Owners of small flats want their floors swept and vacuumed daily without lifting a hand. They need a battery robot vacuum cleaner that maps the rooms, also in the dark, cleans hard floors and short carpet up to the skirting, and returns to its dock. It must pass under sofas, turn between chair legs, cross door sills and stop at stairs. Hair and dust reach everything underneath. Owners empty it and clear hair without tools.

The buyer is an appliance maker whose trade is plastics and hand assembly. It can mould pieces up to 380 mm across, and its final line does no soldering.

The existing dock supplies 19 V, 0.6 A. It touches two pads of 15 × 21 mm on the underside, 76 mm between centres across the robot, 47 mm behind its front edge and 11 mm above the floor.

| Target | Value |
|---|---|
| Yearly volume | 50,000 |
| Height | at most 105 mm |
| Turning circle, rigid parts | at most 370 mm |
| Mass | at most 3.5 kg |
| Supply; rated power in normal cleaning | 14.4 V; 25 W |
| Run on hard floor, quietest setting | 2 h |
| Suction, rated | 2,500 Pa |
| Dirt held | at least 0.3 l |
| Swept width | at least 300 mm |
| Travel | at least 0.25 m/s |
| Door sill | 15 mm |
| Push on furniture when it touches | at most 4 N |
| Life | 1,000 h |
| Safety | IEC 60335-2-2; any light it emits is safe to the eye |
| Factory cost | at most US$80 |

**Design reasoning**

**What the limits ask of the wheels**

At the 3.5 kg limit the two drive wheels may carry nearly everything, 17.2 N each. Lifting a 35 mm radius wheel over a 15 mm edge then takes 17.2 N × √(35² − 20²) mm = 0.49 N·m. That is the worst load on the drive. Carpet is milder: if it resists with a fifth of the weight, each wheel needs 3.4 N × 35 mm = 0.12 N·m.

**A round plan that turns in its own width**

A D-shaped body cleans corners better, but its front corners must also turn within 370 mm, which limits one as long as it is wide, with its axle at mid-length, to 370/√2 = 262 mm. I choose a round body of 330 mm. The axle stands 3 mm behind its centre, so the turning circle is 2 × (165 + 3) = 336 mm.

The dock sets the flat underside at 11 mm. Towards the edge the underside rises at 35°, and the bumper's lower edge is at 22.6 mm, so a sill passes beneath it and lifts the nose.

A camera would keep the top flat, but it needs light. I use a turning laser range finder in a turret that stands 15.5 mm above the top plate, 94 mm in all.

**Reaching the skirting**

The wheel wells leave 187 mm between them, so no roller there can sweep 300 mm. A 145 mm mouth does the vacuuming. Two side brushes of 79 mm radius, 197 mm apart, feed it and sweep 197 + 158 = 355 mm.

**Wheels that follow the floor**

A 50 mm wheel would meet the sill at 66° from the vertical, a 70 mm wheel at 55°. At 70 mm the tyre's top is 3.5 mm under the deck, so I stop there.

Each wheel hangs on a trailing arm that swings 25° and drops 21 mm. The arm is the gearbox, outside the wheel. A torsion spring of 325 N·mm on a 48 mm lever presses the tyre down with 6.8 N, and with 5.5 N when it hangs. The remaining weight goes through a pad into the well's roof.

Brushless wheel motors would last longer, but the cost aim decides for brushed 3 W motors with moulded gears. Two gear stages would need 12:88 each, a 70 mm wheel at module 0.8. Three stages, 12:48, 12:46 and 12:42, give 53.7:1. The motor gives 5.7 mN·m, hence 0.31 N·m before losses. I rate the wheel at 0.15 N·m with a 0.5 N·m peak. At that peak the last mesh carries 0.5/0.0168 = 30 N, or 30/(4.6 × 0.8 × 0.245) = 33 MPa at the pinion's root.

Wheel gears alternate between acetal and PA6. The axle runs in an oil-filled bronze bush, 10.1 mm long; the tyre's middle is only 2 mm beyond its end.

**Brushes, roller and scanner**

- Side brush: 0.2 N of drag at 79 mm needs 16 mN·m. A 1 W motor through three 12:40 stages gives 59 mN·m before losses; I rate it at 30.
- Roller: 2 N at the blades needs 39 mN·m. An 8 W motor and a 10:40 toothed belt give 51 before losses, rated 40, at 1,300 rpm.
- Scanner: at 300 rpm it makes 18 million turns in 1,000 h, more than I trust a cheap slip ring with. A bought contactless link carries power and data. The 5:1 round belt offers 8.6 mN·m before losses against a 3 mN·m rating, and a 6804 bearing carries the head.

The cleaning head floats on two trunnions from −1.5° to 5°, about 6.5 mm at the roller, so that it follows carpet. A thin silicone bellows joins it to the port in front of the dust box.

**One drawer for dirt, filter and fan**

With the fan in the chassis, the box would need a second sealed air joint. I put the fan in the box: air enters through one gasketed door and leaves through the box's own grille. The price is a heavier box that cannot be rinsed whole, and four sprung contacts. The dirt chamber still holds 0.36 l. Box, deck, lid and door are smoked polycarbonate, so the dirt can be seen.

**Two hours from four cells**

A 4-cell, 2.6 Ah pack stores 14.4 × 2.6 = 37.4 Wh. At the lowest fan level the robot draws 6 W for the fan, 3 for wheels, 3.6 for the roller, 1.4 for brushes and 4 for electronics: 18 W, or 2.08 h. In normal cleaning 25 W leaves 13 W for the fan.

**Making 50,000 a year**

- Housings are injection moulded with draft, mostly 2 to 3 mm thick; none is wider than 330 mm, within the 380 mm that the maker can mould. The chassis is one PC-ABS V0 piece, since it surrounds pack and board; the battery hatch is of the same plastic, and the white shells are PC-ABS.
- Tyres and roller blades are moulded over their ABS cores, which saves gluing.
- Axles and caster stem are cold headed, so each is a shank with an upset head or collar.
- Bushes are sintered. Charging pads, contacts and straps are stamped, hinge pins and pivot rods cut from wire, and foam seals die-cut.
- One pinion serves all four wheel and brush motors. One gear serves twice in each brush drive, which leaves one acetal-on-acetal mesh there.
- Motors, fan, pack, range finder, sensors, bearings, belts and pleated filter are bought.

**Plugs, assembly and service**

Final assembly needs no soldering, because leads end in plugs; those of the fan contacts are soldered on beforehand, and those of the charging pads once the pads sit in the chassis, before it reaches the final line. Leads to the arms and the head have slack loops. Wheel units, brush drives, head, scanner and box are built aside. Wheel units go in from below; brush drives, head and main board from above, then the box from behind. The top shell follows, screwed from below, with its leads plugged in through windows under the top plate. Then come bumper, battery, roller, guard and brushes.

A wheel unit comes out from below with four screws and one plug. The owner pulls out and opens the dust box, unclips the guard and tilts out the roller, all without tools.

**Check against the brief**

- Volume: the processes suit 50,000 a year.
- Height: met, 94 mm of 105 mm.
- Turning circle: met, 336 mm.
- Mass: met, 3.0 kg.
- Supply and power: 14.4 V met; 25 W by setting the fan's middle level, to be tested.
- Run: to be tested; 2.08 h on paper with a new pack, and an aged one will fall short; 3.2 Ah cells would keep 2 h at 80 % capacity and must replace these.
- Suction: met as the fan's rating at 20 W, with the robot at 32 W; less arrives at the mouth, to be tested. The buyer must say if it is due at 25 W.
- Dirt: met, 0.36 l against 0.3 l.
- Swept width: met, 355 mm.
- Travel: met, 80 rpm × π × 70 mm = 0.29 m/s, over 0.25.
- Sill: to be tested. The 0.5 N·m peak barely covers the 0.49 N·m needed at 3.5 kg, and a sharp edge may make the tyres slip: at 55° smooth ones need a friction of 1.4. Deeper lugs and a higher peak are the remedy.
- Push: missed at full speed. Both springs fully pressed give an estimated 2.8 N, but 3 kg at 0.29 m/s bring 0.13 J, or 32 N over 4 mm. The robot must slow to 0.06 m/s before it touches, to be tested.
- Life: to be tested; the brushed motors are the doubt, brushless ones the way out.
- Safety: to be tested. The range finder is class 1; the infrared sensors' eye safety is still to be shown. The battery hatch is PC-ABS V0 like the chassis, which costs a little more; plain ABS would feed a fire in the pack.
- Stairs: to be tested. Three sensors look down in front and one behind each wheel; without the rear pair the robot could back off a step and fall on someone. They see the edge 59 mm before the axle reaches it. The controller limits reverse to 0.15 m/s: if it reacts in 0.05 s and brakes at 1 m/s², the robot needs 7.5 + 11.3 = 19 mm. Forward it needs 15 + 43 = 58 mm, but the front sensor leads the caster by 38 mm, so there it must brake at over 1.8 m/s². Both stopping distances are to be tested.
- Dock: met, pads as given.
- Cost: not costed, which must be done before release. Brushed motors, shared gears and overmoulding serve it.

Weak spots still open: the arm gearbox is sealed only by its lapped seam; it needs a gasket if dust gets in. The latched box has 0.4 mm of play, which takes up part of the inlet gasket's 1 mm squeeze; a thicker one would restore it. Three turret posts each hide part of the scanner's view; toward the front, infrared sensors help, and the map must fill the gaps. The box and its dirt sit behind the axle and the only caster is in front, so tipping back with a full box is to be worked out and tested; a rear skid would prevent it. At some snap fingers and latches the mould halves shut at 0.6° or less, which will wear the steel; hardened inserts are needed there.

design.py (build123d, millimetres) builds the pieces and their assembly, and ends with product, the parts list, where each made piece names the folder of its shop programs. Its other words: bodies: what moves as one, the first standing still; joins: how the copies of a body hold; joints: a tree, each at 0 in the pose drawn; stops: copies that meet at the end of a range; couples: gears, screws, belts and cables; followers: pushed along until they touch; rolls: how it runs on the floor; springs: their two ends; cables: drawn only; order: each copy with the way it comes from, and how far; show: about six seconds of the product at work; along: threaded on before the wire is fixed; bends: pressed aside as the other moves; limbs: a latch, tab or flap that bends as part of its piece; yearly: how many are made in a year; spec: the ratings, loads, sizes and flows of such a product; drives: what moves each axis. Part 1 of 5:

FILE: design.py
"""RoboJet robot vacuum cleaner. Front toward -X, its left toward -Y, floor at Z = 0."""

import math

from build123d import *


ADD, CUT, KEEP = Mode.ADD, Mode.SUBTRACT, Mode.INTERSECT
LEFT, RIGHT = SIDES = (-1, 1)
ORIGIN = [(0, 0)]


def polar(radius, angle, centre=(0, 0)):
    return centre[0] + radius * math.cos(math.radians(angle)), centre[1] + radius * math.sin(math.radians(angle))


def heading(a, b):
    return math.degrees(math.atan2(b[1] - a[1], b[0] - a[0]))


def both(*places):
    """The places on the left side, then on the right."""
    return [(x, side * y) for side in SIDES for x, y in places]


def symmetric(*half):
    """The corners of an outline from those of its right half."""
    return [*half, *[(x, -y, *r) for x, y, *r in reversed(half)]]


def centres(mesh):
    return mesh[0] * (mesh[1] + mesh[2]) / 2


def apex(a, to_a, b, to_b):
    """The point to_a from a and to_b from b, left of the way from a to b."""
    span = math.dist(a, b)
    return polar(to_a, heading(a, b) + math.degrees(math.acos((to_a**2 + span**2 - to_b**2) / (2 * to_a * span))), a)


# Mouldings and screws
DRAFT, STEEP_DRAFT, LAND = 0.6, 1.5, 2.6  # degrees; a seat that grips is straight for the length of its land
WALL, FLOOR, HEAVY_WALL, PAN = 2.0, 2.5, 2.5, 3.0  # PAN: the underside of chassis and dust box
CORNER, ROOT, SHUT_OFF = 1.2, 0.8, 3.5  # inside radius between walls, and at the root of a rib or a thin wall; degrees at an edge where the mould's halves pass each other
GRIP, SNAP_PLAY = 0.04, 0.15  # a pocket is so tight a side; a barb or hold-down stands so far off its face
SMALL_PILOT, SMALL_CLEAR, SMALL_BOSS, SMALL_HEAD = 1.75, 2.5, 4.8, 4.9  # ST2.2
LARGE_PILOT, LARGE_CLEAR, LARGE_BOSS = 2.3, 3.2, 6.0  # ST2.9
PIN_D, PIN_TIGHT, PIN_SNUG, PIN_RUN, ROD_D, ROD_TIGHT, WASHER = 2.0, 1.98, 1.99, 2.15, 3.0, 2.98, (3.2, 7.0, 0.5)

# Outer form
UNDER, CREASE, RISE = 11.0, 137.5, 0.7  # the flat underside, its radius, and the slope beyond
SEAM, DECK, PLATE_Z, TOP, RIM = 35.0, 73.5, 76.0, 78.5, 79.8
NOSE_R, CHASSIS_R, BODY_R, BUMPER_R, DECK_R, PLATE_R, RIM_R = 149.3, 161.5, 162.6, 164.6, 155.0, 146.0, 147.3
KNEE_R = CHASSIS_R - 0.4  # the chassis' wall leans out from here to the seam
LEAN, SKIN = 3.0, 2.4  # the side wall leans in by this angle, and is so thick
BUMPER_END, BODY_START, BUMP = 9.0, 15.0, 4.0
WINDOW_R, WINDOW_END, WINDOW_TOP, WINDOW_CORNER, RIDGE = 165.0, -14.0, 68.0, 10.0, 44.0
PILLAR_Z, STRIP_SEAT = 30.5, 1.8
PILLARS = both(*[polar(158, 180 - a) for a in (8, 37, 62, 87)])
WINDOW_TABS = [180 + side * a for side in SIDES for a in (20, 50, 75)]
SPRING_Y, SPRING_Z, SPRING_SEAT, SPRING_PAD = PILLARS[4][1], 42.0, -134.0, -153.0  # bumper springs
SPRING_PEGS, SPRING_PEG = [(side * SPRING_Y, SPRING_Z) for side in SIDES], (4.26, 8.0)  # the peg's root grips the end coil
FLAG_Y, FLAG_X, LEDGE_Y = 74.0, -132.2, 36.0
SHELL_SCREWS, SHELL_BOSS_Z = both((-113.5, 58.7), (-35, 64), (27, 143), (86.5, 116)), 52.0
HOOKS = [(-140, 25, 180), (-140, -25, 180), (-14, 141.5, 90), (-14, -141.5, 270), (72, 121, 90), (72, -121, 270)]  # x, y, facing
HOOK_Z, NOSE_WALL, NOSE_TOP = 68.0, 3.4, 70.5
BULKHEAD_TOP, FLOOR_RIB_TOP = 51.5, 32.0
FLOOR_RIBS = [*[((-51.5, y), (-14, y)) for y in (6, 18, 30)], ((-14.5, -1), (-14.5, 39)), ((-14.5, 52), (-14.5, 80)), ((-35, 64), (-14, 64)), ((-32, -1), (-32, 30)), ((-129.5, 25), (-129.5, 55)), ((-106, 19), (-106, 50.5)), ((-144, 32), (-129, 32)), ((-137.8, 53), (-113.5, 58.7)), ((-109, 84), (-120.5, 85)), ((64, 102), (69.2, 144.5)), ((42.5, 133), (68.2, 136))]  # right side
DOME_RIB = ((-75, 98), (-60, 98))
DECK_RIBS = [*[((x, -y), (x, y)) for x, y in ((-73.5, 110), (25, 90), (45, 90))], *[((x0, side * y), (x1, side * y)) for side in SIDES for x0, x1, y in ((25, 55, 30), (25, 55, 60), (25, 55, 89), (-125, -20, 54), (-105, -20, 80))]]
BULKHEADS = [((-62.5, 36), (-62.5, 76)), ((-90, 34), (-113.5, 58.7)), ((-113.5, 58.7), (-130.5, 69)), ((-62.5, 64), (-35, 64)), ((-35, 64), (-35, 79.5)), ((42, 112), (86.5, 116)), ((-60.5, 116), (-89.8, 117)), ((-113.5, 58.7), (-105.4, 103))]  # right side
PLUG_WINDOWS = [(-71.5, -58.5, -21.5, 20), (-121.5, -100, -52.5, -35.5), (-119, -100, 41, 52.5)]  # under the top plate, over the sockets of the top shell's leads
LEAD_CLIPS = [*[(at, 90, 2.2) for at in both((36, 100))], ((-8, 37.5), 0, 2.2), ((-40, 38), 0, 2.2), ((-10, -72), 0, 2.2), ((-56, -42), 100, 2.2)]  # under the deck: place, way of the lead, gap
SHELL_SPRUE, SHELL_SPRUE_D, SPRUE_DRILL = (35.0, 18.0), 4.0, 5.0  # drilled away under the top plate
PANEL_ANGLE, PANEL_HALF, PANEL_TOP, SPEAKER_Z, SPEAKER_PITCH, SPEAKER_SEAT, SWITCH_SEAT = 67.6, 20.0, 73.0, 54.0, 5.6, 157.3, 156.4
ROCKER, ROCKER_PANEL = (19.0, 12.7), 1.6
SPEAKER_BACK, SWITCH_BACK = SPEAKER_SEAT - 2.8, SWITCH_SEAT - ROCKER_PANEL
PANEL_GATE, GATE_PEG = (13.0, 40.5), 2.6  # a peg on each panel's back, above the chassis' lip, takes the gate
BUTTON_X, BUTTON_Y, BUTTON_D, BEZEL, LAMP_X, BUTTON_PUSH, BUTTON_PLAY = -93.5, 11.6, 17.0, (29.0, 54.0), 6.0, 0.3, 0.4
BUTTON_BOARD_Z, BUTTON_SCREWS = 65.4, both((0, 33))
TURRET_X, TURRET_R, TURRET_TOP, SLIT = -20.0, 36.0, 94.0, (81.0, 87.6)
TURRET_POSTS = (60, 180, 300)
TURRET_SCREWS = [polar(32, a) for a in TURRET_POSTS]

# Underside
COVER_T, COVER_SEAT = 2.8, 1.6  # hatch and wheel carriers: thickness, and depth of their screw seats
COVER_TOP = UNDER + COVER_T
CASTER, CASTER_WELL, CASTER_TRAIL, CASTER_R, CASTER_NECK, CASTER_TOP = (-117.0, 0.0), 42.0, 6.0, 9.0, 30.0, 40.0
CASTER_BORE, COLLET_THROAT, COLLET_Z = 4.15, 3.4, 46.0  # four fingers that snap into the stem's groove
PADS, PAD, PAD_CORNER, PAD_T, PAD_SEAT, PAD_TAB = both((-118, 38)), (15.0, 21.0), 1.5, 0.4, 0.3, (4.0, 6.0)
BATTERY_X, BATTERY_ROOM, BATTERY_ROOF = -72.0, (38.6, 70.0), 52.3
PLUG_ROOM, PLUG_ROOF, PACK_SOCKET, PACK_SOCKET_SIZE = (-88.5, -70.0, -43.6, -33.0), 36.0, (-79.25, -40.3), (14.9, 4.8)
HATCH_END, HATCH_SCREWS, HATCH_TABS = -50.5, both((-96, 23.5)), (-42.8, 42.8)
CLIFFS, CLIFF, CLIFF_Z, CLIFF_HEIGHT = [(149, 180), (150.5, 255), (150.5, 105)], (7.0, 24.0), 20.2, 12.0  # radius, angle
REAR_CLIFFS, REAR_CLIFF_Z = both((62.0, 107.5)), UNDER + 1.5  # behind the wheels, lengthwise
DOMES, DOME_R, DOME_Z = both((-84.5, 91.5)), 24.0, 10.2

# Boards and sensors
BOARD_Z, BOARD_T, BOARD_SCREWS = 57.5, 1.6, both((-65, 41.5), (-125, 11))
BOARD_RESTS = both((-62.5, 72.8))
BOARD_OUTLINE = symmetric((-59, 76, 2), (-103, 76, 2), (-103, 52, 2), (-120, 52, 2), (-131, 30, 2))
BUTTON_BOARD, BUTTON_SOCKET, BATTERY_LEAD, LEAD_SLOT = (26.0, 76.0), (-9.0, -22.0), (-81.0, -41.0), (16.0, 7.5)
SERIES = {"ZH": (1.5, 4.5), "PH": (2.0, 6.0), "XH": (2.5, 7.0)}  # JST sockets for 1, 2 and 3 A a way: pitch, height
SOCKETS = {  # x, y, turn, series, ways; sockets that take the same plug have the same pin-out
    "left wheel": (-63.5, -62, 90, "PH", 7),
    "battery": (-64, -28.5, 90, "XH", 5),
    "switch": (-64, -13.4, 90, "XH", 4),
    "speaker": (-63.5, -2.5, 90, "ZH", 2),
    "scanner": (-63.5, 10.2, 90, "ZH", 7),
    "roller": (-63.5, 28, 90, "PH", 2),
    "right wheel": (-63.5, 62, 90, "PH", 7),
    "fan": (-73.5, -71.5, 0, "PH", 4),
    "left cliff": (-85.3, -71.5, 0, "ZH", 4),
    "right cliff": (-85.3, 71.5, 0, "ZH", 4),
    "left rear cliff": (-80, -62, 0, "ZH", 4),
    "right rear cliff": (-80, 62, 0, "ZH", 4),
    "left brush": (-95.5, -71.5, 0, "PH", 2),
    "right brush": (-95.5, 71.5, 0, "PH", 2),
    "left sensors": (-109, -47, 0, "PH", 8),
    "right sensors": (-110, 47, 0, "PH", 6),
    "buttons": (-114.5, -40, 0, "PH", 5),
    "front cliff": (-126.5, -22, 90, "ZH", 4),
    "charge": (-126.5, 22, 90, "XH", 2),
}
SENSOR_R, SENSOR_Z, SENSOR_ANGLES = 138.5, 65.0, (130, 161, 199, 230)
BUMP_SWITCHES = both((-117, FLAG_Y))
SENSOR_SCREWS = [*[polar(SENSOR_R, a) for a in (*SENSOR_ANGLES, 180)], *BUMP_SWITCHES]

# Wheel units; the arm's sizes are from the axle: u rearward, v up, w outward
AXLE_X, WHEEL_R, WHEEL_Y, WHEEL_W, HUB_R, LUGS = 3.0, 35.0, 98.5, 18.0, 27.5, 20
ARM_R, ARM_Y, ARM_SPLIT, ARM_W, DROP = 19.9, 117.5, 6.5, 17.0, 25.0
WHEEL_MESHES = [(0.5, 12, 48), (0.6, 12, 46), (0.8, 12, 42)]  # module, pinion, wheel
SHIFT, BACKLASH = 0.3, 0.05
ARM_MOTOR, ARM_PIVOT = (-48.0, 12.0), (-48.0, -11.0)
ARM_GEAR_2 = polar(centres(WHEEL_MESHES[2]), 190)
ARM_GEAR_1 = apex(ARM_MOTOR, centres(WHEEL_MESHES[0]), ARM_GEAR_2, centres(WHEEL_MESHES[1]))
MOTOR_HOLES, MOTOR_TURN = 8.5, heading(ARM_MOTOR, ARM_GEAR_1) + 90
ARM_MOTOR_SCREWS = [polar(MOTOR_HOLES, MOTOR_TURN + a, ARM_MOTOR) for a in (0, 180)]
ARM_SCREWS, ARM_PAD = [(-42.5, -4.5), polar(21.5, 127), polar(21.5, -45)], -10.0
ARM_RIBS = (250, 268, 286)  # across the underside, by their angles about the second gear
PIVOT_X, PIVOT_Z = AXLE_X + ARM_PIVOT[0], WHEEL_R + ARM_PIVOT[1]
PIVOT_D, PIVOT_L, PIVOT_RUN, PIVOT_TIGHT, PIVOT_TUBE, PIVOT_W = 4.0, 40.0, 4.1, 3.98, 8.0, (-19.5, 11.0)  # the arm's tube spans the tyre
COIL_R, COIL_WIRE, COIL_TURNS, COIL_PITCH, COIL_LEG, COIL_W, COIL_REST = 5.3, 1.5, 10.5, 1.6, 11.5, -9.6, -9.5  # torsion spring on that tube
COIL_FREE = 130.0  # it is wound up by so many degrees: 325 N mm
LIFT_SWITCH, LIFT_STROKE, LIFT_FACE = (6.5, 12.8, 5.8), 2.0, (-50.8, 115.5)  # on the carrier
LIFT_PEGS, LIFT_CAM = both((-3.2, 3.25)), polar(8.3, -93, ARM_PIVOT)  # the cam trips it at 20 of the arm's 25 degrees, when the wheel has dropped 17 of its 21
WELL_Y = (96.0, 118.5)  # the well's sides at the tyre
WELL_ROOF, WHEEL_SOCKET, WHEEL_SOCKET_SIZE = 62.0, (-33.0, 85.0), (16.4, 4.8)
LEAD_GUIDES = [((-57, 128.5), 40, 1.9), ((0, 128.5), 0, 1.9)]  # right side: place, way of the lead, gap
CARRIER_SCREWS, CARRIER_STOP, CARRIER_GATE = [(-30, 77.8), (-62.8, 89.6)], -33.7, (-45.0, 73.0)
SLOPE_SCREWS, SLOPE_SEAT, SLOPE_PAD = [(-67, 125), (-39.5, 138.4)], 17.5, 6.6
SLOPE_TOP = SLOPE_SEAT + COVER_T - COVER_SEAT
AXLE_D, AXLE_TIP, AXLE_HEX, AXLE_ENDS, AXLE_STEP = 5.0, 4.5, 7.0, (-16.5, 11.5, 14.3), -8.3  # the knurled tip passes clear through gear and bush

# Side brushes
BRUSH, BRUSH_R, BRUSH_ARM, BRUSH_Z, BRUSH_PEG, BRUSH_TURNS = (-89.0, 98.5), 79.0, 30.0, 7.7, 4.4, (172, 180)
BRUSH_WINDOW = (2.8, 14.2, 16.6)  # in the shaft, for the peg's barbs: width, bottom, top
TUFT_ROOT = (8.0, 3.6, 1.6)
SIDE_MESH = (0.5, 12, 40)
SIDE_STEP = centres(SIDE_MESH)
SIDE_CASE_Z, SIDE_FLOOR, SIDE_LID_Z, SIDE_R, SIDE_GEAR_Z = 16.5, 18.3, 29.0, 12.8, (18.5, 21.9)
SIDE_PINS_Z = (15.4, 15.8)
SIDE_EARS = both((1.5 * SIDE_STEP, 16))

# Cleaning head
ROLLER_X, ROLLER_Z, BRISTLE_R, CORE_R, MOUTH_Y, MOUTH_HALF, MOUTH_X = 18.0, 19.5, 19.5, 11.0, -2.5, 72.5, (2.0, 35.0)
GUARD_X, GUARD_Y, GUARD_Z, HOUSING_Z, TROUGH_R = (-7.0, 49.6), (-92.5, 81.0), 3.0, 8.0, 21.0
WIRES, WIRE_X, WIRE_Z = [MOUTH_Y + side * 24 for side in SIDES], (-1.0, 37.35), 1.9
GUARD_SCREWS = [(41, MOUTH_Y + y) for y in (-65, -21.5, 21.5, 65)]
GUARD_TABS, GUARD_LATCHES = [MOUTH_Y + y for y in (-70, 0, 70)], [MOUTH_Y + side * 42 for side in SIDES]
GUARD_LEG, GUARD_RELIEF = (45.5, 46.55), 44.6  # x of a latch's inner leg at its root; below it the guard slopes away, so that the outer leg can be squeezed by 3.6
THROAT_X, THROAT_HALF, THROAT_Z, HEAD_END = 45.3, 24.0, (22.0, 40.0), 51.6
PORT_RISE, PORT_X, BELLOWS_WALL, INLET_GASKET = 5.0, (53.0, 54.7), 0.8, (2.1, 5.7, 3.0)  # the port in the bay's wall is taller than the throat by its rise
FLANGE, FLANGE_SEAT, FRAME_T, FRAME_HALF = 4.0, THROAT_X - 0.7, 1.0, 37.5  # a steel frame clamps the bellows' flange in a recess of the head
FRAME_SCREWS = [(MOUTH_Y + side * 34, sum(THROAT_Z) / 2) for side in SIDES]
BLADE_R, BLADE_LEAN, BLADE_NOTCH, BRISTLE_LEAN, ROW_HALF, ROW_FOOT = 19.3, 5.0, (4.0, 16.4), 7.5, 66.5, 1.2  # the notches clear the guard's wires
HEAD_PIVOT, HEAD_ARM_Y, HEAD_FLOAT, HEAD_ARM_Z, HEAD_STOP = (-40.0, 22.0), 45.0, (-1.5, 5.0), 17.0, (36.0, MOUTH_Y)
HEAD_REST_X = -15.8
STRAP_Y, STRAP_Z, STRAP_T, STRAP_HOLES = 50.5, 24.2, 1.0, 6.5
STRAP_SCREWS = both(*[(HEAD_PIVOT[0] + end * STRAP_HOLES, STRAP_Y) for end in SIDES])
DRIVE_Y, BELT_CENTRES, BELT_ANGLE, BELT_TEETH, BELT_PITCH, BELT_BACK = 82.0, 38.8, 114.0, (10, 40), 2.0, 0.7  # 130-2GT
PULLEY_R = [teeth * BELT_PITCH / math.tau - 0.25 for teeth in BELT_TEETH]
DRIVE_EARS, DRIVE_EAR_W, ROLLER_MOTOR_HOLES, ROLLER_SQUARE, BELT_SET = both((21, 15.5)), 6.5, 8.0, 5.9, 0.4

# Dust box; its dirt chamber holds 0.36 l
BAY_X, BAY_HALF, BAY_KNEE, BAY_FLARE, BAY_WALL = 56.4, 100.3, 90.0, 42.0, 3.0
BOX_X, BOX_R, BOX_TOP, BOX_PULL = 59.3, 155.2, 63.0, 120.0
BOX_DECK, LINTEL, BOX_SPRUE = BOX_TOP + WALL, DECK - 0.1, (100.0, 0.0)
BOX_BOSSES = [((146, 39), 15), ((106, 107), 90), ((64.5, 94.5), 135)]  # right side: place, and the way to the wall
BOX_SCREWS = [*both(*[boss for boss, _ in BOX_BOSSES]), (78, -17)]
DOOR_X, DOOR_HALF, DOOR_HINGE, KNUCKLES, DOOR_OPEN = 56.7, 69.0, (59.4, 13.7), (50.0, 65.0), 90.0
INLET, FLAP, FLAP_R, FLAP_ROOT, FLAP_T, FLAP_OPEN = (-23.0, 21.5, 23.5, 45.0), (-28.2, 23.3, 22.0, 46.8), 1.5, -23.5, 0.2, 50.0  # y, y, z, z of the door's inlet and of the film that shuts it
CATCH_L, CATCH_W, CATCH_BARB, CATCH_BITE, CATCH_TURN = 29.0, 6.0, (15.0, 20.0), 0.7, 5.0  # lid and door each have a springy arm: length, width, its barb from the root
DOOR_CATCH, DOOR_KEEPER, LID_CATCH, LID_BARB = (0.0, 68.0), (63.1, 65.6), (83.0, 85.0), 69.5  # the roots (y, z) and (x, y)
DOORWAY, DOOR_SEAT, DOOR_SEAL = (-28.5, 65.0, 21.5, 61.8), 60.1, 4.0  # y, y, z, z of the opening; the gasket's seat and width
FILTER_X, FILTER_Y, FILTER_Z, FILTER_GAP = (76.0, 124.0), (-8.0, 76.0), 51.0, 2.3
LID_X, LID_Y, LID_Z, LID_HINGE, LID_LUGS, LID_OPEN = (70.0, 130.0), (-84.0, 82.0), (66.3, 72.5), (-89.0, 69.0), (76.0, 112.0), 118.0
FAN, FAN_SEAT, FAN_Z, FAN_PAD = (97.0, -57.0), 36.0, (39.0, 59.0), BOX_TOP - 1
LATCH_X, LATCH_HALF, LATCH_FLOOR, LATCH_Z, LATCH_PUSH = 147.0, 17.0, 24.0, (44.0, 62.0), 3.2
LATCH_BLADE, LATCH_RIBS = 151.8, (2.0, 2.5)  # the front of its three ribs, which end in a ramp of 30 degrees; their width and depth
GRILLE_ROWS, GRILLE_COLUMNS, GRILLE_START, GRILLE_PITCH = 6, 8, (44.6, 41.0), (2.9, 5.3)  # angle, height
CONTACTS, CONTACT_W, CONTACT_T, CONTACT_R, CONTACT_SEAT = (-72.5, -78.0, -83.5, -89.0), 3.5, 0.3, 0.6, 61.6  # the fan's plus, minus, speed and tacho lines
CONTACT_EYE = (1.2, 3.0)
CONTACT_LEGS = {"plate": [8, (90, 1.22), (90, 23)], "spring": [8, (90, 0.6), (90, 2.5), (-9, 15.8), (30, 1.6)]}  # first leg, then bend and leg
CONTACT_FREE = 6.0  # the spring's long leg is bent so much further than it sits: 1.65 at its crown

# Scanner
SCAN_Z, SCAN_R, SCAN_BEARING_Z, SCAN_TABLE_Z, SCAN_BELT_Z, SCAN_EYE_Z = 58.0, 26.5, 61.0, 69.5, 68.0, 83.6
SCAN_MOTOR, SCAN_MOTOR_HOLES, SCAN_GROOVES, CORD = (0.0, -46.0), 8.0, (25.8, 4.6), 1.5
SCAN_EARS = [polar(40, a) for a in (35, 145, 215, 325)]
HOOD_SCREWS, FINDER_SCREWS, FINDER_Z, EYES, EYE_D = both((0, 21.3)), both((12, 8)), 79.0, (-11, 11), 7.0
GATE_PEGS, GATE_ANGLE, GATE_SLOTS, HOOD_ACCESS = [(x, 25.5) for x in (-2, 2)], 90.0, 15, 200.0
COUPLER_D, COUPLER_FLANGE, COUPLER_GAP = 13.0, 16.0, 1.0


# ---------------------------------------------------------------- sketches and features


def outline(corners):
    """A closed sketch; a corner (x, y, r) is rounded."""
    with BuildSketch() as sketch:
        Polygon(*[c[:2] for c in corners], align=None)
        for x, y, radius in (c for c in corners if len(c) == 3 and c[2]):
            fillet(sketch.vertices().sort_by_distance((x, y, 0))[0], radius)
    return sketch.sketch


def rect(x0, x1, y0, y1, radius=0):
    return outline([(x0, y0, radius), (x1, y0, radius), (x1, y1, radius), (x0, y1, radius)])


def centred(size, at=(0, 0), radius=0, more=0):
    return rect(at[0] - size[0] / 2 - more, at[0] + size[0] / 2 + more, at[1] - size[1] / 2 - more, at[1] + size[1] / 2 + more, radius)


def disc(diameter, at=(0, 0)):
    with BuildSketch() as sketch:
        with Locations(at):
            Circle(diameter / 2)
    return sketch.sketch


def around(*circles):
    """The outline that a band takes round circles (x, y, r), listed anticlockwise."""
    ways = [heading(a, b) - math.degrees(math.acos((a[2] - b[2]) / math.dist(a[:2], b[:2]))) for a, b in zip(circles, circles[1:] + circles[:1])]
    with BuildSketch() as sketch:
        with BuildLine():
            for k, (x, y, r) in enumerate(circles):
                CenterArc((x, y), r, ways[k - 1], (ways[k] - ways[k - 1]) % 360)
                following = circles[(k + 1) % len(circles)]
                Line(polar(r, ways[k], (x, y)), polar(following[2], ways[k], following))
        make_face()
    return sketch.sketch


def slot(diameter, at, play):
    """A hole that is longer along X by the play at each end."""
    return around((at[0] - play, at[1], diameter / 2), (at[0] + play, at[1], diameter / 2))


def bar(a, b, width):
    return Pos(*a) * Rot(Z=heading(a, b)) * rect(0, math.dist(a, b), -width / 2, width / 2)


def grown(sketch, amount):
    with BuildSketch() as larger:
        add(sketch)
        offset(amount=amount)
    return larger.sketch


def handed(sketch, hand):
    """The sketch as drawn, or mirrored across X."""
    with BuildSketch() as other:
        add(sketch)
        if hand < 0:
            mirror(about=Plane.XZ, mode=Mode.REPLACE)
    return other.sketch


def pair(sketch):
    return [handed(sketch, side) for side in SIDES]


def teeth(module, count, shift):
    """A spur gear's outline: 20 degree flanks, round roots, a tooth on +X."""
    pitch, pressure = module * count / 2, math.radians(20)
    base, tip, root = pitch * math.cos(pressure), pitch + module * (1 + shift), pitch - module * (1.25 - shift)
    low = max(base, root + 0.3 * module)
    involute = lambda a: math.tan(a) - a
    half = lambda r: math.degrees((module * (math.pi / 2 + 2 * shift * math.tan(pressure)) - BACKLASH) / (2 * pitch) + involute(pressure) - involute(math.acos(base / r)))
    flank, edges = (low, (low + tip) / 2, tip), []
    for a in (360 * k / count for k in range(count)):
        edges += [
            Edge.make_three_point_arc(*[polar(r, a - half(r)) for r in flank]),
            Edge.make_line(polar(tip, a - half(tip)), polar(tip, a + half(tip))),
            Edge.make_three_point_arc(*[polar(r, a + half(r)) for r in flank[::-1]]),
            Edge.make_three_point_arc(polar(low, a + half(low)), polar(root, a + 180 / count), polar(low, a + 360 / count - half(low))),
        ]
    return Face(Wire(edges))


def belt_teeth(radius, count):
    """A pulley for a 2 mm pitch belt with round teeth (2GT)."""
    with BuildSketch() as sketch:
        Circle(radius)
        with PolarLocations(radius - 0.15, count):
            Circle(0.6, mode=CUT)
    return sketch.sketch


def prism(sketches, z0, z1, mode=ADD, angle=DRAFT, plane=Plane.XY, edge=0.0):
    """Extrudes from level z0 to z1, narrowing by the draft angle on the way; edge: the radius round its far end."""
    way, solids = plane.z_dir * math.copysign(1, z1 - z0), []
    for face in (f for s in (sketches if isinstance(sketches, list) else [sketches]) for f in s.faces()):
        with BuildPart() as feature:
            extrude(plane.offset(z0) * face, abs(z1 - z0), dir=way)
            if angle:
                draft([f for f in feature.faces() if abs(f.normal_at().dot(way)) < 0.5], Plane(plane.offset(z0).origin, z_dir=way), angle)
            if edge:
                fillet(feature.faces().sort_by(Axis((0, 0, 0), way))[-1].edges(), edge)
        solids.append(feature.part)
    add(solids, mode=mode)


def straight(sketches, z0, z1, mode=ADD, plane=Plane.XY):
    prism(sketches, z0, z1, mode, 0, plane)


def across(sketches, y0, y1, mode=ADD, angle=0):
    """Extrudes a side view (x, z) from y0 to y1."""
    prism(sketches, -y0, -y1, mode, angle, Plane.XZ)


def along(sketches, x0, x1, mode=ADD, angle=0):
    """Extrudes an end view (y, z) from x0 to x1."""
    prism(sketches, x0, x1, mode, angle, Plane.YZ)


def turned(profile, places=ORIGIN, mode=ADD, plane=Plane.XY):
    """Revolves a profile (r, z), given by its corners or as a sketch, about an upright axis at each place."""
    with BuildPart() as feature:
        revolve(Plane.XZ * (outline(profile) if isinstance(profile, list) else profile), Axis.Z)
    add([plane.location * Pos(*place) * feature.part for place in places], mode=mode)


def taper(height, angle=DRAFT):
    return abs(height) * math.tan(math.radians(angle))


def posts(places, diameter, z0, z1, mode=ADD, plane=Plane.XY, angle=DRAFT, edge=0.0):
    """Round bosses or cores, of this diameter at z0 and drafted toward z1."""
    turned([(0, z0), (diameter / 2, z0), (diameter / 2 - taper(z1 - z0, angle), z1, edge), (0, z1)], places, mode, plane)


def inside_edges(part):
    """The sharp inside edges of a part."""
    sides = {}
    for face in part.faces():
        for edge in face.edges():
            sides.setdefault(edge, []).append(face)
    return [edge for edge, (one, *other) in sides.items() if other and one.normal_at(edge @ 0.5).cross(other[0].normal_at(edge @ 0.5)).dot(edge % 0.5) < -0.4]


def blend(part, radius, where=lambda edge: True):
    """Rounds those sharp inside edges of a part in work that lie where asked."""
    fillet([edge for edge in inside_edges(part) if where(edge)], radius)


def rooted(sketches, z0, z1, floor, radius=ROOT, angle=DRAFT):
    """Ribs or bosses from z0, within a floor, to z1; their roots are rounded where they leave it."""
    for sketch in sketches:
        with BuildPart(mode=Mode.PRIVATE) as rib:
            prism(sketch, z0, z1, angle=angle)
            straight(grown(sketch, radius + 0.1), z0, floor)
            blend(rib, radius, at_level(floor))
        add(rib.part)


def at_level(*levels):
    return lambda edge: any(all(abs((edge @ t).Z - z) < 0.01 for t in (0, 0.5)) for z in levels)


def plumb(edge):
    return abs((edge % 0.5).Z) > 0.98


def pilots(places, diameter, mouth, bottom, mode=CUT):
    """Drafted holes for tapping screws, a little wider at the mouth."""
    posts(places, diameter + 0.1, mouth, bottom, mode, angle=0.7)


def rounds(places, diameter, z0, z1, mode=ADD, plane=Plane.XY):
    turned([(0, z0), (diameter / 2, z0), (diameter / 2, z1), (0, z1)], places, mode, plane)


def holes(places, diameter, z0, z1, plane=Plane.XY):
    rounds(places, diameter, z0, z1, CUT, plane)


def seats(places, diameter, mouth, bottom, lead=0.3, land=None):
    """Bores with a lead-in chamfer at the mouth; with a land at the bottom, the rest is drafted."""
    r, way = diameter / 2, math.copysign(1, bottom - mouth)
    inward = mouth + way * lead
    wide = r + taper(abs(bottom - inward) - land, 1.1) if land else r
    turned([(0, mouth), (wide + lead, mouth), (wide, inward), *([(r, bottom - way * land)] if land else []), (r, bottom), (0, bottom)], places, CUT)


def bowl(radius, top, lift=0.0, mode=ADD, angle=DRAFT):
    """The round underside, lifted square to itself, with a drafted wall from its knee up."""
    slant = math.hypot(1, RISE)
    knee = UNDER + (radius - CREASE) * RISE + lift * slant
    turned([(0, UNDER + lift), (CREASE - lift * (slant - 1) / RISE, UNDER + lift), (radius, knee), (radius + taper(top - knee, angle), top), (0, top)], mode=mode)


def leaning(radius, z):
    """A point (r, z) on a side wall that has this radius at the seam."""
    return radius - (z - SEAM) * math.tan(math.radians(LEAN)), z


def drum(radius, z0, z1, mode=ADD):
    """All that lies within such a side wall."""
    turned([(0, z0), leaning(radius, z0), leaning(radius, z1), (0, z1)], mode=mode)


def radial(radius, angle, sketch):
    """The sketch moved out to the radius and turned to the angle."""
    return Rot(Z=angle) * Pos(radius, 0) * sketch


def bent_strip(legs, thickness, radius):
    """The side view of a strip that rises from the origin and bends toward +X: first leg, then (angle, leg) for each bend."""
    at, way, inner, outer = (0, legs[0]), 90, [], []
    side = lambda p, w: polar(thickness, w + 90, p)
    inner.append(Edge.make_line((0, 0), at))
    outer.append(Edge.make_line(side((0, 0), way), side(at, way)))
    for angle, leg in legs[1:]:
        reach = radius if angle > 0 else -radius - thickness
        centre = polar(reach, way - 90, at)
        for edges, r in ((inner, reach), (outer, reach + thickness)):
            arc = [polar(r, way + 90 - angle * k / 2, centre) for k in range(3)]
            edges += [Edge.make_three_point_arc(*arc), Edge.make_line(arc[2], polar(leg, way - angle, arc[2]))]
        way -= angle
        at = polar(leg, way, polar(reach, way + 90, centre))
    return Face(Wire([*inner, *outer, Edge.make_line((0, 0), side((0, 0), 90)), Edge.make_line(at, side(at, way))]))


# ---------------------------------------------------------------- outlines that several pieces share


def bay_plan(x, inset=0.0, corner=0.0, bend=0.0):
    """The dust box's bay, from x rearward."""
    knee = (BAY_KNEE + inset * math.tan(math.radians(BAY_FLARE / 2)), BAY_HALF - inset)
    far = polar(60, BAY_FLARE, knee)
    return outline(symmetric((x, knee[1], corner), (*knee, bend), far, (175, far[1])))


def well_plan():
    """The right wheel well: motor, wheel and arm."""
    return outline([(-59, 80.5, 3), (-21.3, 80.5, 3), (-21.3, WELL_Y[0], 2.5), (41, WELL_Y[0], 2), (41, WELL_Y[1], 2), (25, WELL_Y[1], 2.5), (25, 136.3, 3), (-54, 136.3, 2), (-59, 128, 3)])


def carrier_plan():
    return outline([(-66.5, 73, 7), (-20.5, 73, 8), (-20.5, 96.5), (CARRIER_STOP, 96.5), (CARRIER_STOP, 130.5), (CARRIER_STOP - 1.2, 132), (CARRIER_STOP - 1.2, 137.3), (-55, 137.3, 3), (-71.5, 127.5, 4), (-71.5, 119, 4), (-63.5, 108, 6), (-63.5, 98, 6), (-66.5, 93, 4)])


def hatch_plan():
    with BuildSketch() as plan:
        add(outline(symmetric((HATCH_END, 48.5, 3), (-95, 48.5, 4), (-100.5, 27, 4))))
        add(disc(CASTER_WELL + 4.6, CASTER), mode=CUT)
    return plan.sketch


def panel_face(more=0.0, bottom=SEAM):
    half = PANEL_HALF + more
    foot = half + taper(PANEL_TOP - bottom)
    return outline([(-foot, bottom), (foot, bottom), (half, PANEL_TOP + more, 4 + more), (-half, PANEL_TOP + more, 4 + more)])


def window_side(more=0.0, bottom=SEAM - 5):
    end, top = WINDOW_END + more, WINDOW_TOP + more
    return outline([(-170, bottom), (end + taper(top - bottom), bottom), (end, top, WINDOW_CORNER + more), (-170, top)])


def bezel_plan(more=0.0, at=(0, 0)):
    return centred(BEZEL, at, 13 + more, more)


def cliff_plans(more=0.0):
    return [radial(r, a, centred(CLIFF, radius=1 + more, more=more)) for r, a in CLIFFS]


def rear_cliff_plans(more=0.0):
    return [centred(CLIFF[::-1], place, 1 + more, more) for place in REAR_CLIFFS]


def throat(more=0.0, rise=0.0):
    """The air's way from the roller to the dust box, as an end view."""
    return rect(MOUTH_Y - THROAT_HALF - more, MOUTH_Y + THROAT_HALF + more, THROAT_Z[0] - more, THROAT_Z[1] + rise + more, 1 + more)


def over_head(x, z, angle):
    """The height at x of a level face of the cleaning head, when the head has floated up by the angle."""
    return HEAD_PIVOT[1] + (z - HEAD_PIVOT[1]) / math.cos(math.radians(angle)) + (x - HEAD_PIVOT[0]) * math.tan(math.radians(angle))


def lead_guide(at, way, gap):
    """Two cheeks between which a lead is pressed."""
    return [Pos(*at) * Rot(Z=way) * centred((3, 1.6), (0, end * (gap / 2 + 0.8))) for end in SIDES]


def on_side(side, place):
    """A place in a side gearbox, in the chassis."""
    return BRUSH[0] + side * place[1], side * (BRUSH[1] - place[0])


# ---------------------------------------------------------------- chassis and underside


def hull(nose, tail, step, lift=0.0, top=SEAM, mode=ADD, angle=DRAFT):
    """The bowl of the chassis: ahead of the step it is smaller, to clear the bumper."""
    with BuildPart() as shape:
        bowl(tail, top, lift, angle=angle)
        with BuildPart(mode=CUT):
            prism(rect(-175, step, -175, 175), UNDER - 1, top + 1)
            posts(ORIGIN, 2 * (nose + taper(16)), top + 1, UNDER - 1, CUT)
    add(shape.part, mode=mode)


def wheel_wells(wall=0.0, roof=0.0, mode=ADD):
    """The room of each wheel unit, with an arch over its tyre; with a wall and a roof, its housing."""
    with BuildPart() as well:
        across(disc(2 * (WHEEL_R + 1.5 + 0.9 * roof), (AXLE_X, WHEEL_R)), 90, 125)
        prism(rect(-70, 50, WELL_Y[0] - wall, WELL_Y[1] + wall), UNDER - 1, DECK + 1, KEEP)
        straight(rect(-70, 50, 90, 125), WHEEL_R + 5, DECK + 1, KEEP)
        fillet(well.edges().filter_by(GeomType.LINE, reverse=True), CORNER + roof)
        prism(grown(grown(well_plan(), wall + CORNER), -CORNER) if wall else well_plan(), UNDER - 1, WELL_ROOF + roof, edge=CORNER + roof)
        mirror(about=Plane.XZ)
    add(well.part, mode=mode)


def within_hull():
    """Trims what stands on the chassis' floor to its skin."""
    turned([(0, UNDER + 1), (CREASE - 0.3, UNDER + 1), (CHASSIS_R - 1.3, 28), (CHASSIS_R - 1.7, SEAM), (CHASSIS_R - 3.2, DECK), (0, DECK)], mode=KEEP)


def inboard(point):
    """Whether a point of the chassis lies on the inner side of its skin."""
    radius = math.hypot(point.X, point.Y)
    return point.Z > UNDER + 1 + max(0, radius - CREASE) * RISE and (point.X > BODY_START + 1 or radius < NOSE_R - 2)


def head_opening(mode=ADD):
    straight(outline([(-11.5, -93.7), (PORT_X[0] - 0.1, -93.7), (PORT_X[0] - 0.1, 83), (38, 83), (38, 93.7), (0, 93.7), (0, 83), (-11.5, 83)]), UNDER, UNDER + PAN + ROOT + 0.1, mode)


def hatch_tab_rooms(mode=ADD):
    straight([rect(HATCH_END - 7.5, HATCH_END + 4, y - 3, y + 3) for y in HATCH_TABS], COVER_TOP - 0.3, COVER_TOP + 3, mode)


def bay(mode=ADD):
    prism(bay_plan(BAY_X, corner=CORNER), UNDER - 1, DECK, mode, -DRAFT)


def port(mode=ADD):
    """The window for the bellows in the bay's wall, with the recess for the inlet gasket."""
    along(throat(BELLOWS_WALL, PORT_RISE), PORT_X[0] - 0.5, PORT_X[1], mode)
    along(throat(INLET_GASKET[1] + 0.4, PORT_RISE), PORT_X[1], BAY_X + 1, mode)


def caster_bore(mode=ADD):
    """The stem's bearing, and the ramp that leads it into the fingers."""
    turned([(0, CASTER_NECK), (CASTER_BORE / 2, CASTER_NECK), (CASTER_BORE / 2, COLLET_Z - 1.2), (COLLET_THROAT / 2, COLLET_Z - 0.2), (COLLET_THROAT / 2, COLLET_Z), (0, COLLET_Z)], [CASTER], mode)

def make_chassis():
    inner_floor, roof = UNDER + PAN, WELL_ROOF + WALL
    battery, gearbox_screws = centred(BATTERY_ROOM, (BATTERY_X, 0), 2), [on_side(side, ear) for side in SIDES for ear in SIDE_EARS]
    with BuildPart() as chassis:
        hull(NOSE_R, KNEE_R, BODY_START + 0.25, angle=SHUT_OFF)
        prism(cliff_plans(1.8), SEAM, CLIFF_Z - 1.5)
        turned([(0, DOME_Z), (15, DOME_Z), (DOME_R, UNDER + 0.2), (DOME_R + taper(12), UNDER + 12), (0, UNDER + 12)], DOMES)
        hull(NOSE_R - NOSE_WALL, CHASSIS_R - FLOOR, BODY_START + FLOOR, PAN, SEAM + 1, CUT)

        # Housings, bulkheads and ribs that stand on the floor
        with BuildPart():
            wheel_wells(HEAVY_WALL, WALL)
            prism(grown(battery, HEAVY_WALL), UNDER, BATTERY_ROOF + WALL, edge=HEAVY_WALL)
            posts([CASTER], CASTER_WELL + 2 * HEAVY_WALL, UNDER, CASTER_NECK + 4)
            prism(rect(CASTER[0] + 20, BATTERY_X - 20, -10.5, 10.5), UNDER, CASTER_NECK + 3)
            posts(SHELL_SCREWS, 14.6, UNDER, SHELL_BOSS_Z)
            prism([half for ends in BULKHEADS for half in pair(bar(*ends, HEAVY_WALL + 0.2))], UNDER, BULKHEAD_TOP)
            prism([half for ends in FLOOR_RIBS for half in pair(bar(*ends, WALL))], UNDER, FLOOR_RIB_TOP)
            prism(bay_plan(BAY_X - BAY_WALL, -BAY_WALL, bend=2 * BAY_WALL), UNDER, BOX_TOP - 0.2)
            within_hull()
        blend(chassis, ROOT, lambda edge: inboard(edge @ 0.5) and (plumb(edge) or (edge @ 0.5).Z < FLOOR_RIB_TOP - 1))
        turned([(0, DOME_Z + FLOOR), (14.5, DOME_Z + FLOOR), (DOME_R - 2.8, UNDER + 2, ROOT), (DOME_R - 2.7, UNDER + 14), (0, UNDER + 14)], DOMES, CUT)

        # Ledges and bosses
        with BuildPart():
            with BuildPart():  # ledges over the hatch and the wheel carriers
                bowl(NOSE_R - 0.5, SEAM)
                bowl(NOSE_R, SEAM + 1, COVER_T + 2.2, CUT)
                prism([grown(hatch_plan(), 2.4), *pair(grown(carrier_plan(), 2.4))], UNDER, SEAM, KEEP)
            prism(grown(rect(*PLUG_ROOM, 1), 2.3), UNDER, PLUG_ROOF + WALL)
            prism(rect(PORT_X[0], BAY_X, MOUTH_Y - THROAT_HALF - 8, MOUTH_Y + THROAT_HALF + 8), UNDER, THROAT_Z[1] + PORT_RISE + 8)
            prism(cliff_plans(1.4), CLIFF_Z - 1.2, SEAM - 0.5)
            prism(pair(outline([(48, 102), (76, 102), (76, 115), (48, 112.5)])), UNDER, FLOOR_RIB_TOP + 0.5)  # holds a rear cliff sensor, between the bay's wall and a bulkhead
            posts(BOARD_SCREWS, 7.2, UNDER, BOARD_Z)
            prism(pair(rect(-68.4, -62, 36, BOARD_SCREWS[2][1])), UNDER, BULKHEAD_TOP)  # ties the rear board posts to the battery's room
            prism(pair(bar(*DOME_RIB, WALL)), UNDER, FLOOR_RIB_TOP)
            prism(pair(outline([(-53, 137.5), (-59, 129), (-63.5, 133.8)])), UNDER, roof - 3.5)  # and the wheel housings to the nose
            prism([centred((HEAVY_WALL + 0.2, 5), rest) for rest in BOARD_RESTS], UNDER, BOARD_Z)
            posts([*HATCH_SCREWS, *both(*CARRIER_SCREWS)], LARGE_BOSS, UNDER, COVER_TOP + 11)
            posts(both(*SLOPE_SCREWS), LARGE_BOSS, UNDER, SLOPE_TOP + 11)
            posts(both(*SLOPE_SCREWS), SLOPE_PAD + 3.4, UNDER, SLOPE_TOP + WALL)
            posts(gearbox_screws, LARGE_BOSS + 0.3, UNDER, SIDE_LID_Z - 1.5)
            prism(pair(bar(on_side(RIGHT, SIDE_EARS[0]), (-109.8, 79.9), 4.6)), UNDER, SIDE_LID_Z - 1.5)  # ties that boss to the bulkhead
            posts(STRAP_SCREWS, LARGE_BOSS, UNDER, STRAP_Z)
            prism(pair(centred((2 * STRAP_HOLES, 3), (HEAD_PIVOT[0], STRAP_Y))), UNDER, STRAP_Z)
            prism(pair(rect(HEAD_REST_X - 2.4, HEAD_REST_X, HEAD_ARM_Y - 3, HEAD_ARM_Y + 3)), UNDER, over_head(HEAD_REST_X, HEAD_ARM_Z, HEAD_FLOAT[0]))
            prism(pair(outline([(SPRING_SEAT + x, SPRING_Y + y) for x, y in ((0, -4.5), (2.6, -4.5), (2.6, 2.5), (9, 2.5), (9, 4.5), (0, 4.5))])), UNDER, SPRING_Z + 5)
            prism(pair(rect(SPRING_SEAT - 6.6, SPRING_SEAT - 3, SPRING_Y - 5.6, SPRING_Y + 5.6)), UNDER, SPRING_Z + 3)
            within_hull()
        with BuildPart():  # what stands on the rim, the caster's well and the wheel housings
            inner, outer, lean = NOSE_R - NOSE_WALL + 0.45, NOSE_R - 0.15, taper(NOSE_TOP - SEAM)
            turned([(inner, SEAM), (outer, SEAM), (outer - lean, NOSE_TOP), (inner + lean, NOSE_TOP)])  # wall behind the bumper, with notches for its flags and springs and for the cliff sensors
            prism(rect(-160, BODY_START + FLOOR, -160, 160), SEAM, DECK, KEEP)
            prism(pair(centred((24, 15), (FLAG_X + 3, FLAG_Y))), SENSOR_Z - 17, DECK, CUT, -DRAFT)
            prism([radial(r, a, centred((16, CLIFF[1] + 1))) for r, a in CLIFFS], SEAM - 1, DECK, CUT, -DRAFT)
            prism(pair(centred((14, 10), (SPRING_PAD + 7, SPRING_Y))), SEAM + 1, DECK, CUT, -DRAFT)
            with BuildPart():  # lip that centres the top shell
                turned(rect(CHASSIS_R - 2.4, CHASSIS_R - 1.45, SEAM - 0.3, SEAM + 2.2))
                straight(rect(BODY_START + 3, 175, -175, 175), SEAM - 2, SEAM + 4, KEEP)
            # Ledges and stops for the bumper, the caster's bearing, and guides for leads
            straight([*pair(rect(-28, BUMPER_END - 6, 147.6, 154)), *pair(rect(-152.9, -144.5, LEDGE_Y - 5, LEDGE_Y + 5)), *pair(rect(BUMPER_END + BUMP, BODY_START + 1, 148, 156))], SEAM - WALL, SEAM)
            posts([CASTER], 9, CASTER_NECK + 3, CASTER_TOP)
            posts([CASTER], 6.4, CASTER_TOP - 1, COLLET_Z + 1)
            for at, way, gap in LEAD_GUIDES:
                prism([half for plan in lead_guide(at, way, gap) for half in pair(plan)], roof - 3.5, DECK - 3.5)

        with BuildPart(mode=CUT):  # rooms that open downward
            wheel_wells()
            prism(battery, UNDER - 1, BATTERY_ROOF, edge=CORNER)
            prism(rect(*PLUG_ROOM, 1), UNDER - 1, PLUG_ROOF)
            posts([CASTER], CASTER_WELL, UNDER - 1, CASTER_NECK + 2, edge=CORNER)
            posts([CASTER], 9, CASTER_NECK + 3, CASTER_NECK + 1, CUT)
            posts(SHELL_SCREWS, 10, UNDER - 1, SHELL_BOSS_Z - WALL, edge=CORNER)
            posts(BOARD_SCREWS, 4, UNDER + 1, BOARD_Z - 12)
            posts(both(*SLOPE_SCREWS), SLOPE_PAD + 0.6, UNDER - 1, SLOPE_TOP)
            with BuildPart():
                prism([grown(hatch_plan(), 0.3), *pair(grown(carrier_plan(), 0.3))], UNDER - 1, SEAM)
                prism(pair(centred((5, 1.8), CARRIER_GATE)), UNDER - 1, COVER_TOP)  # room for the stub of each carrier's gate
                bowl(CHASSIS_R, SEAM + 1, COVER_T, CUT)
        with BuildPart(mode=CUT):  # openings
            bay()
            prism(bay_plan(BAY_KNEE - 3, -0.4), BOX_TOP - 2.4, BOX_TOP, angle=-30)  # leads the box's deck up onto the wall
            port()
            prism([radial(NOSE_R, a, centred((14, 16))) for a in SENSOR_ANGLES], SENSOR_Z - 17, DECK, angle=-DRAFT)  # for the obstacle sensors
            for y, z in SPRING_PEGS:  # the cradles of the bumper's springs are flared, to lead them in
                loft([Plane.YZ.offset(SPRING_SEAT - x) * around((y, z, r), (y, z + 10, r + 0.15)) for x, r in ((6.7, 4.2), (4.2, 2.6), (2, 2.6))], ruled=True)
            head_opening()
            straight([centred((6, CONTACT_W + 0.2), (BAY_X - 1.5, y)) for y in CONTACTS], CONTACT_SEAT, DECK)
            straight(cliff_plans(-GRIP), CLIFF_Z, CLIFF_Z + LAND)
            prism(cliff_plans(-GRIP), CLIFF_Z + LAND, DECK, angle=-DRAFT)
            straight(cliff_plans(-0.9), UNDER, CLIFF_Z + 1)
            prism([centred((1.2, 10), CASTER), centred((10, 1.2), CASTER)], CASTER_TOP, COLLET_Z + 2, angle=-DRAFT)
            prism(pair(centred((4.3, 5), (HEAD_PIVOT[0], STRAP_Y))), HEAD_PIVOT[1] - 2.1, STRAP_Z + 1, angle=-DRAFT)
            straight([rect(HATCH_END - 7.5, HATCH_END + 0.5, y - 3, y + 3) for y in HATCH_TABS], UNDER, COVER_TOP)
            hatch_tab_rooms()
            straight([centred((PAD_TAB[0] + 0.2, 1), (x, y + side * (PAD[1] / 2 + 1.5 * PAD_T))) for x, y in PADS for side in SIDES], UNDER - 1, inner_floor + 1)
            straight([rect(-129.5, -108, -52, 52, 2), rect(-39, -30, -49, 49, 1)], UNDER - 1, UNDER + PAD_SEAT)
            straight(rear_cliff_plans(-GRIP), REAR_CLIFF_Z, REAR_CLIFF_Z + LAND)
            prism(rear_cliff_plans(-GRIP), REAR_CLIFF_Z + LAND, SEAM, angle=-DRAFT)
            straight(rear_cliff_plans(-0.9), UNDER - 1, REAR_CLIFF_Z + 1)
        with BuildPart(mode=CUT):  # holes
            rounds(both(BRUSH), 12.8, DOME_Z - 1, UNDER + 3)
            caster_bore()
            posts([CASTER], COLLET_THROAT, COLLET_Z, COLLET_Z + 1.2, angle=-35)
            rounds(SHELL_SCREWS, LARGE_CLEAR, SHELL_BOSS_Z - 3, SHELL_BOSS_Z + 1)
            straight(pair(centred(WHEEL_SOCKET_SIZE, WHEEL_SOCKET, more=0.1)), WELL_ROOF - 1, roof + 1)
            straight(centred(PACK_SOCKET_SIZE, PACK_SOCKET, more=0.1), PLUG_ROOF - 1, PLUG_ROOF + 3)
            pilots(BOARD_SCREWS, LARGE_PILOT, BOARD_Z, BOARD_Z - 10, ADD)
            pilots([*HATCH_SCREWS, *both(*CARRIER_SCREWS)], SMALL_PILOT, COVER_TOP - 0.5, COVER_TOP + 9.5, ADD)
            pilots(both(*SLOPE_SCREWS), SMALL_PILOT, SLOPE_TOP - 0.5, SLOPE_TOP + 9.5, ADD)
            pilots(gearbox_screws, LARGE_PILOT, SIDE_LID_Z - 1.5, inner_floor + 1, ADD)
            pilots(STRAP_SCREWS, LARGE_PILOT, STRAP_Z, inner_floor + 0.5, ADD)
    return chassis.part


def cover_screw_seats(places, seat=UNDER + COVER_SEAT):
    posts(places, SMALL_HEAD, UNDER - 1, seat, CUT)
    holes(places, SMALL_CLEAR, UNDER, seat + COVER_T)


def make_battery_hatch():
    with BuildPart() as hatch:
        straight(hatch_plan(), UNDER, COVER_TOP)
        for y in HATCH_TABS:
            across(outline([(HATCH_END + x, COVER_TOP + z) for x, z in ((-4.5, -1), (-0.3, -1), (-0.3, -0.2), (2.6, -0.2), (2.6, 0.9), (1.8, 1.6), (-3.5, 1.6), (-4.5, 0))]), y - 2.7, y + 2.7)
        straight(rect(-86, -60, -28, 28, 2), UNDER - 1, UNDER + 0.3, CUT)  # recess for the rating label
        cover_screw_seats(HATCH_SCREWS)
    return hatch.part


def make_battery():
    """Four 18650 cells in a shrink sleeve, with the protection board at one end."""
    with BuildPart() as pack:
        rounds([(x, z) for x in (-9.1, 9.1) for z in (9.3, 27.7)], 18.6, -33, 33, plane=Plane.XZ)
        across(rect(-9.1, 9.1, 9.3, 27.7), -33, 33)
        across(rect(-15, 15, 4, 33, 3), -35.5, -32)
    return pack.part


def panel_socket(size, below, above):
    """A wire-to-wire socket that snaps into a wall from below."""
    half = size[0] / 2
    with BuildPart() as socket:
        straight(centred(size), -below, above)
        straight(centred((2 * half + 2.4, size[1])), -1, 0)
        across([outline([(end * (half - 1), WALL + SNAP_PLAY), (end * (half + 0.6), WALL + SNAP_PLAY), (end * (half - 0.1), above - 1)]) for end in SIDES], -1.5, 1.5)  # latches
    return socket.part


def make_battery_socket():
    return panel_socket(PACK_SOCKET_SIZE, 3, 9)


def make_wheel_socket():
    return panel_socket(WHEEL_SOCKET_SIZE, 2.5, 5.5)


def make_battery_pad():
    with BuildPart() as pad:
        straight(centred((30, 46), radius=3), 0, WALL)
    return pad.part


def make_charging_pad(folded=True):
    """Its two tabs pass through the floor, and are then folded over it."""
    reach, up, floor = PAD[1] / 2, 2 * PAD_T, PAN - PAD_SEAT + PAD_T
    tip = reach - (PAD_TAB[1] - (floor - PAD_T - up) - math.pi / 2 * 1.5 * PAD_T)
    end = [(reach + up, floor + PAD_T, up), (tip, floor + PAD_T), (tip, floor), (reach + PAD_T, floor, PAD_T)] if folded else [(reach + up, up + PAD_TAB[1]), (reach + PAD_T, up + PAD_TAB[1])]
    with BuildPart() as pad:
        straight(centred(PAD, radius=PAD_CORNER), 0, PAD_T)
        with BuildSketch() as tab:
            add(outline([(reach - 1, 0), (reach + up, 0, up), *end, (reach + PAD_T, PAD_T, PAD_T), (reach - 1, PAD_T)]))
            mirror(about=Plane.YZ)
        along(tab.sketch, -PAD_TAB[0] / 2, PAD_TAB[0] / 2)
    return pad.part


def make_cliff_sensor():
    with BuildPart() as sensor:
        straight(centred(CLIFF, radius=1), 0, CLIFF_HEIGHT)
        straight([centred((4.4, 8), (0, y), 1) for y in (-5.5, 5.5)], -1, 0)
        straight(centred((4.5, 10)), CLIFF_HEIGHT, CLIFF_HEIGHT + 5)  # socket
    return sensor.part


def make_caster_fork():
    pocket = centred((2 * CASTER_R + 1.4, 14.8), (CASTER_TRAIL, 0), 2)
    outside = [(0, 6), (11, 6, 8), (18.7, 12, 9), (18.9, 24), (0, 24)]
    with BuildPart() as fork:
        turned(outside)
        turned([(0, 8), (10.3, 8, 6), (16.7, 13, 7), (16.9, 25), (0, 25)], mode=CUT)
        with BuildPart():
            prism(grown(pocket, 1.8), 5, 21, edge=ROOT + 1.2)
            posts(ORIGIN, 8.4, 20, CASTER_NECK)
            turned([(0, 7), (10.6, 7, 7), (17.7, 12.5, 8), (17.9, 31), (0, 31)], mode=KEEP)
        prism(pocket, 5, 19, CUT, edge=ROOT)
        seats(ORIGIN, 3.94, CASTER_NECK, 21)
        holes([(CASTER_TRAIL, CASTER_R)], PIN_TIGHT, -20, 20, Plane.XZ)
    return fork.part


def make_caster_roller():
    with BuildPart() as roller:
        with BuildSketch() as barrel:
            with BuildLine():
                ThreePointArc((7.8, -7), (CASTER_R, 0), (7.8, 7))
                Polyline((7.8, 7), (6.3, 7), (6.1, 1), (2.9, 1), (2.7, 7), (PIN_RUN / 2, 7), (PIN_RUN / 2, -7), (2.7, -7), (2.9, -1), (6.1, -1), (6.3, -7), (7.8, -7))
            make_face()
        turned(barrel.sketch)
    return roller.part


STEM = [(0, 21.5), (1.7, 21.5), (2, 22), (2, CASTER_NECK), (3.3, CASTER_NECK), (3.3, CASTER_NECK + 1), (2, CASTER_NECK + 1), (2, COLLET_Z + 2.4), (1.6, COLLET_Z + 3), (0, COLLET_Z + 3)]
STEM_GROOVE = (3.2, COLLET_Z - 1.3, COLLET_Z + 0.6)


def make_caster_stem():
    with BuildPart() as stem:
        turned(STEM)
        turned(rect(STEM_GROOVE[0] / 2, 3, *STEM_GROOVE[1:]), mode=CUT)
    return stem.part


# ---------------------------------------------------------------- top


def rim_profile(radius, inner):
    """The outside of the side wall and of the rim above it."""
    return [(inner - taper(RIM - SEAM), SEAM), (radius, SEAM), (*leaning(radius, RIM - 1.1), 1.6), (inner, RIM, 0.6 * (inner == RIM_R))]


def rim_room(radius, inner):
    return [(inner - taper(44), SEAM - 1), leaning(radius - SKIN, SEAM - 1), leaning(radius - SKIN, PLATE_Z + 0.4), (inner, PLATE_Z + 1.2)]


def on_turret(places):
    return [(TURRET_X + x, y) for x, y in places]


def hook_plans(x0, x1, half):
    return [Pos(x, y) * Rot(Z=facing) * rect(x0, x1, -half, half) for x, y, facing in HOOKS]


def rear_half():
    """The side view of all that lies behind the bumper's gap; the mould parts at the deck."""
    return outline([(BODY_START + taper(DECK - SEAM + 1), SEAM - 1), (200, SEAM - 1), (200, RIM + 1), (BODY_START + 0.1, RIM + 1), (BODY_START, DECK)])
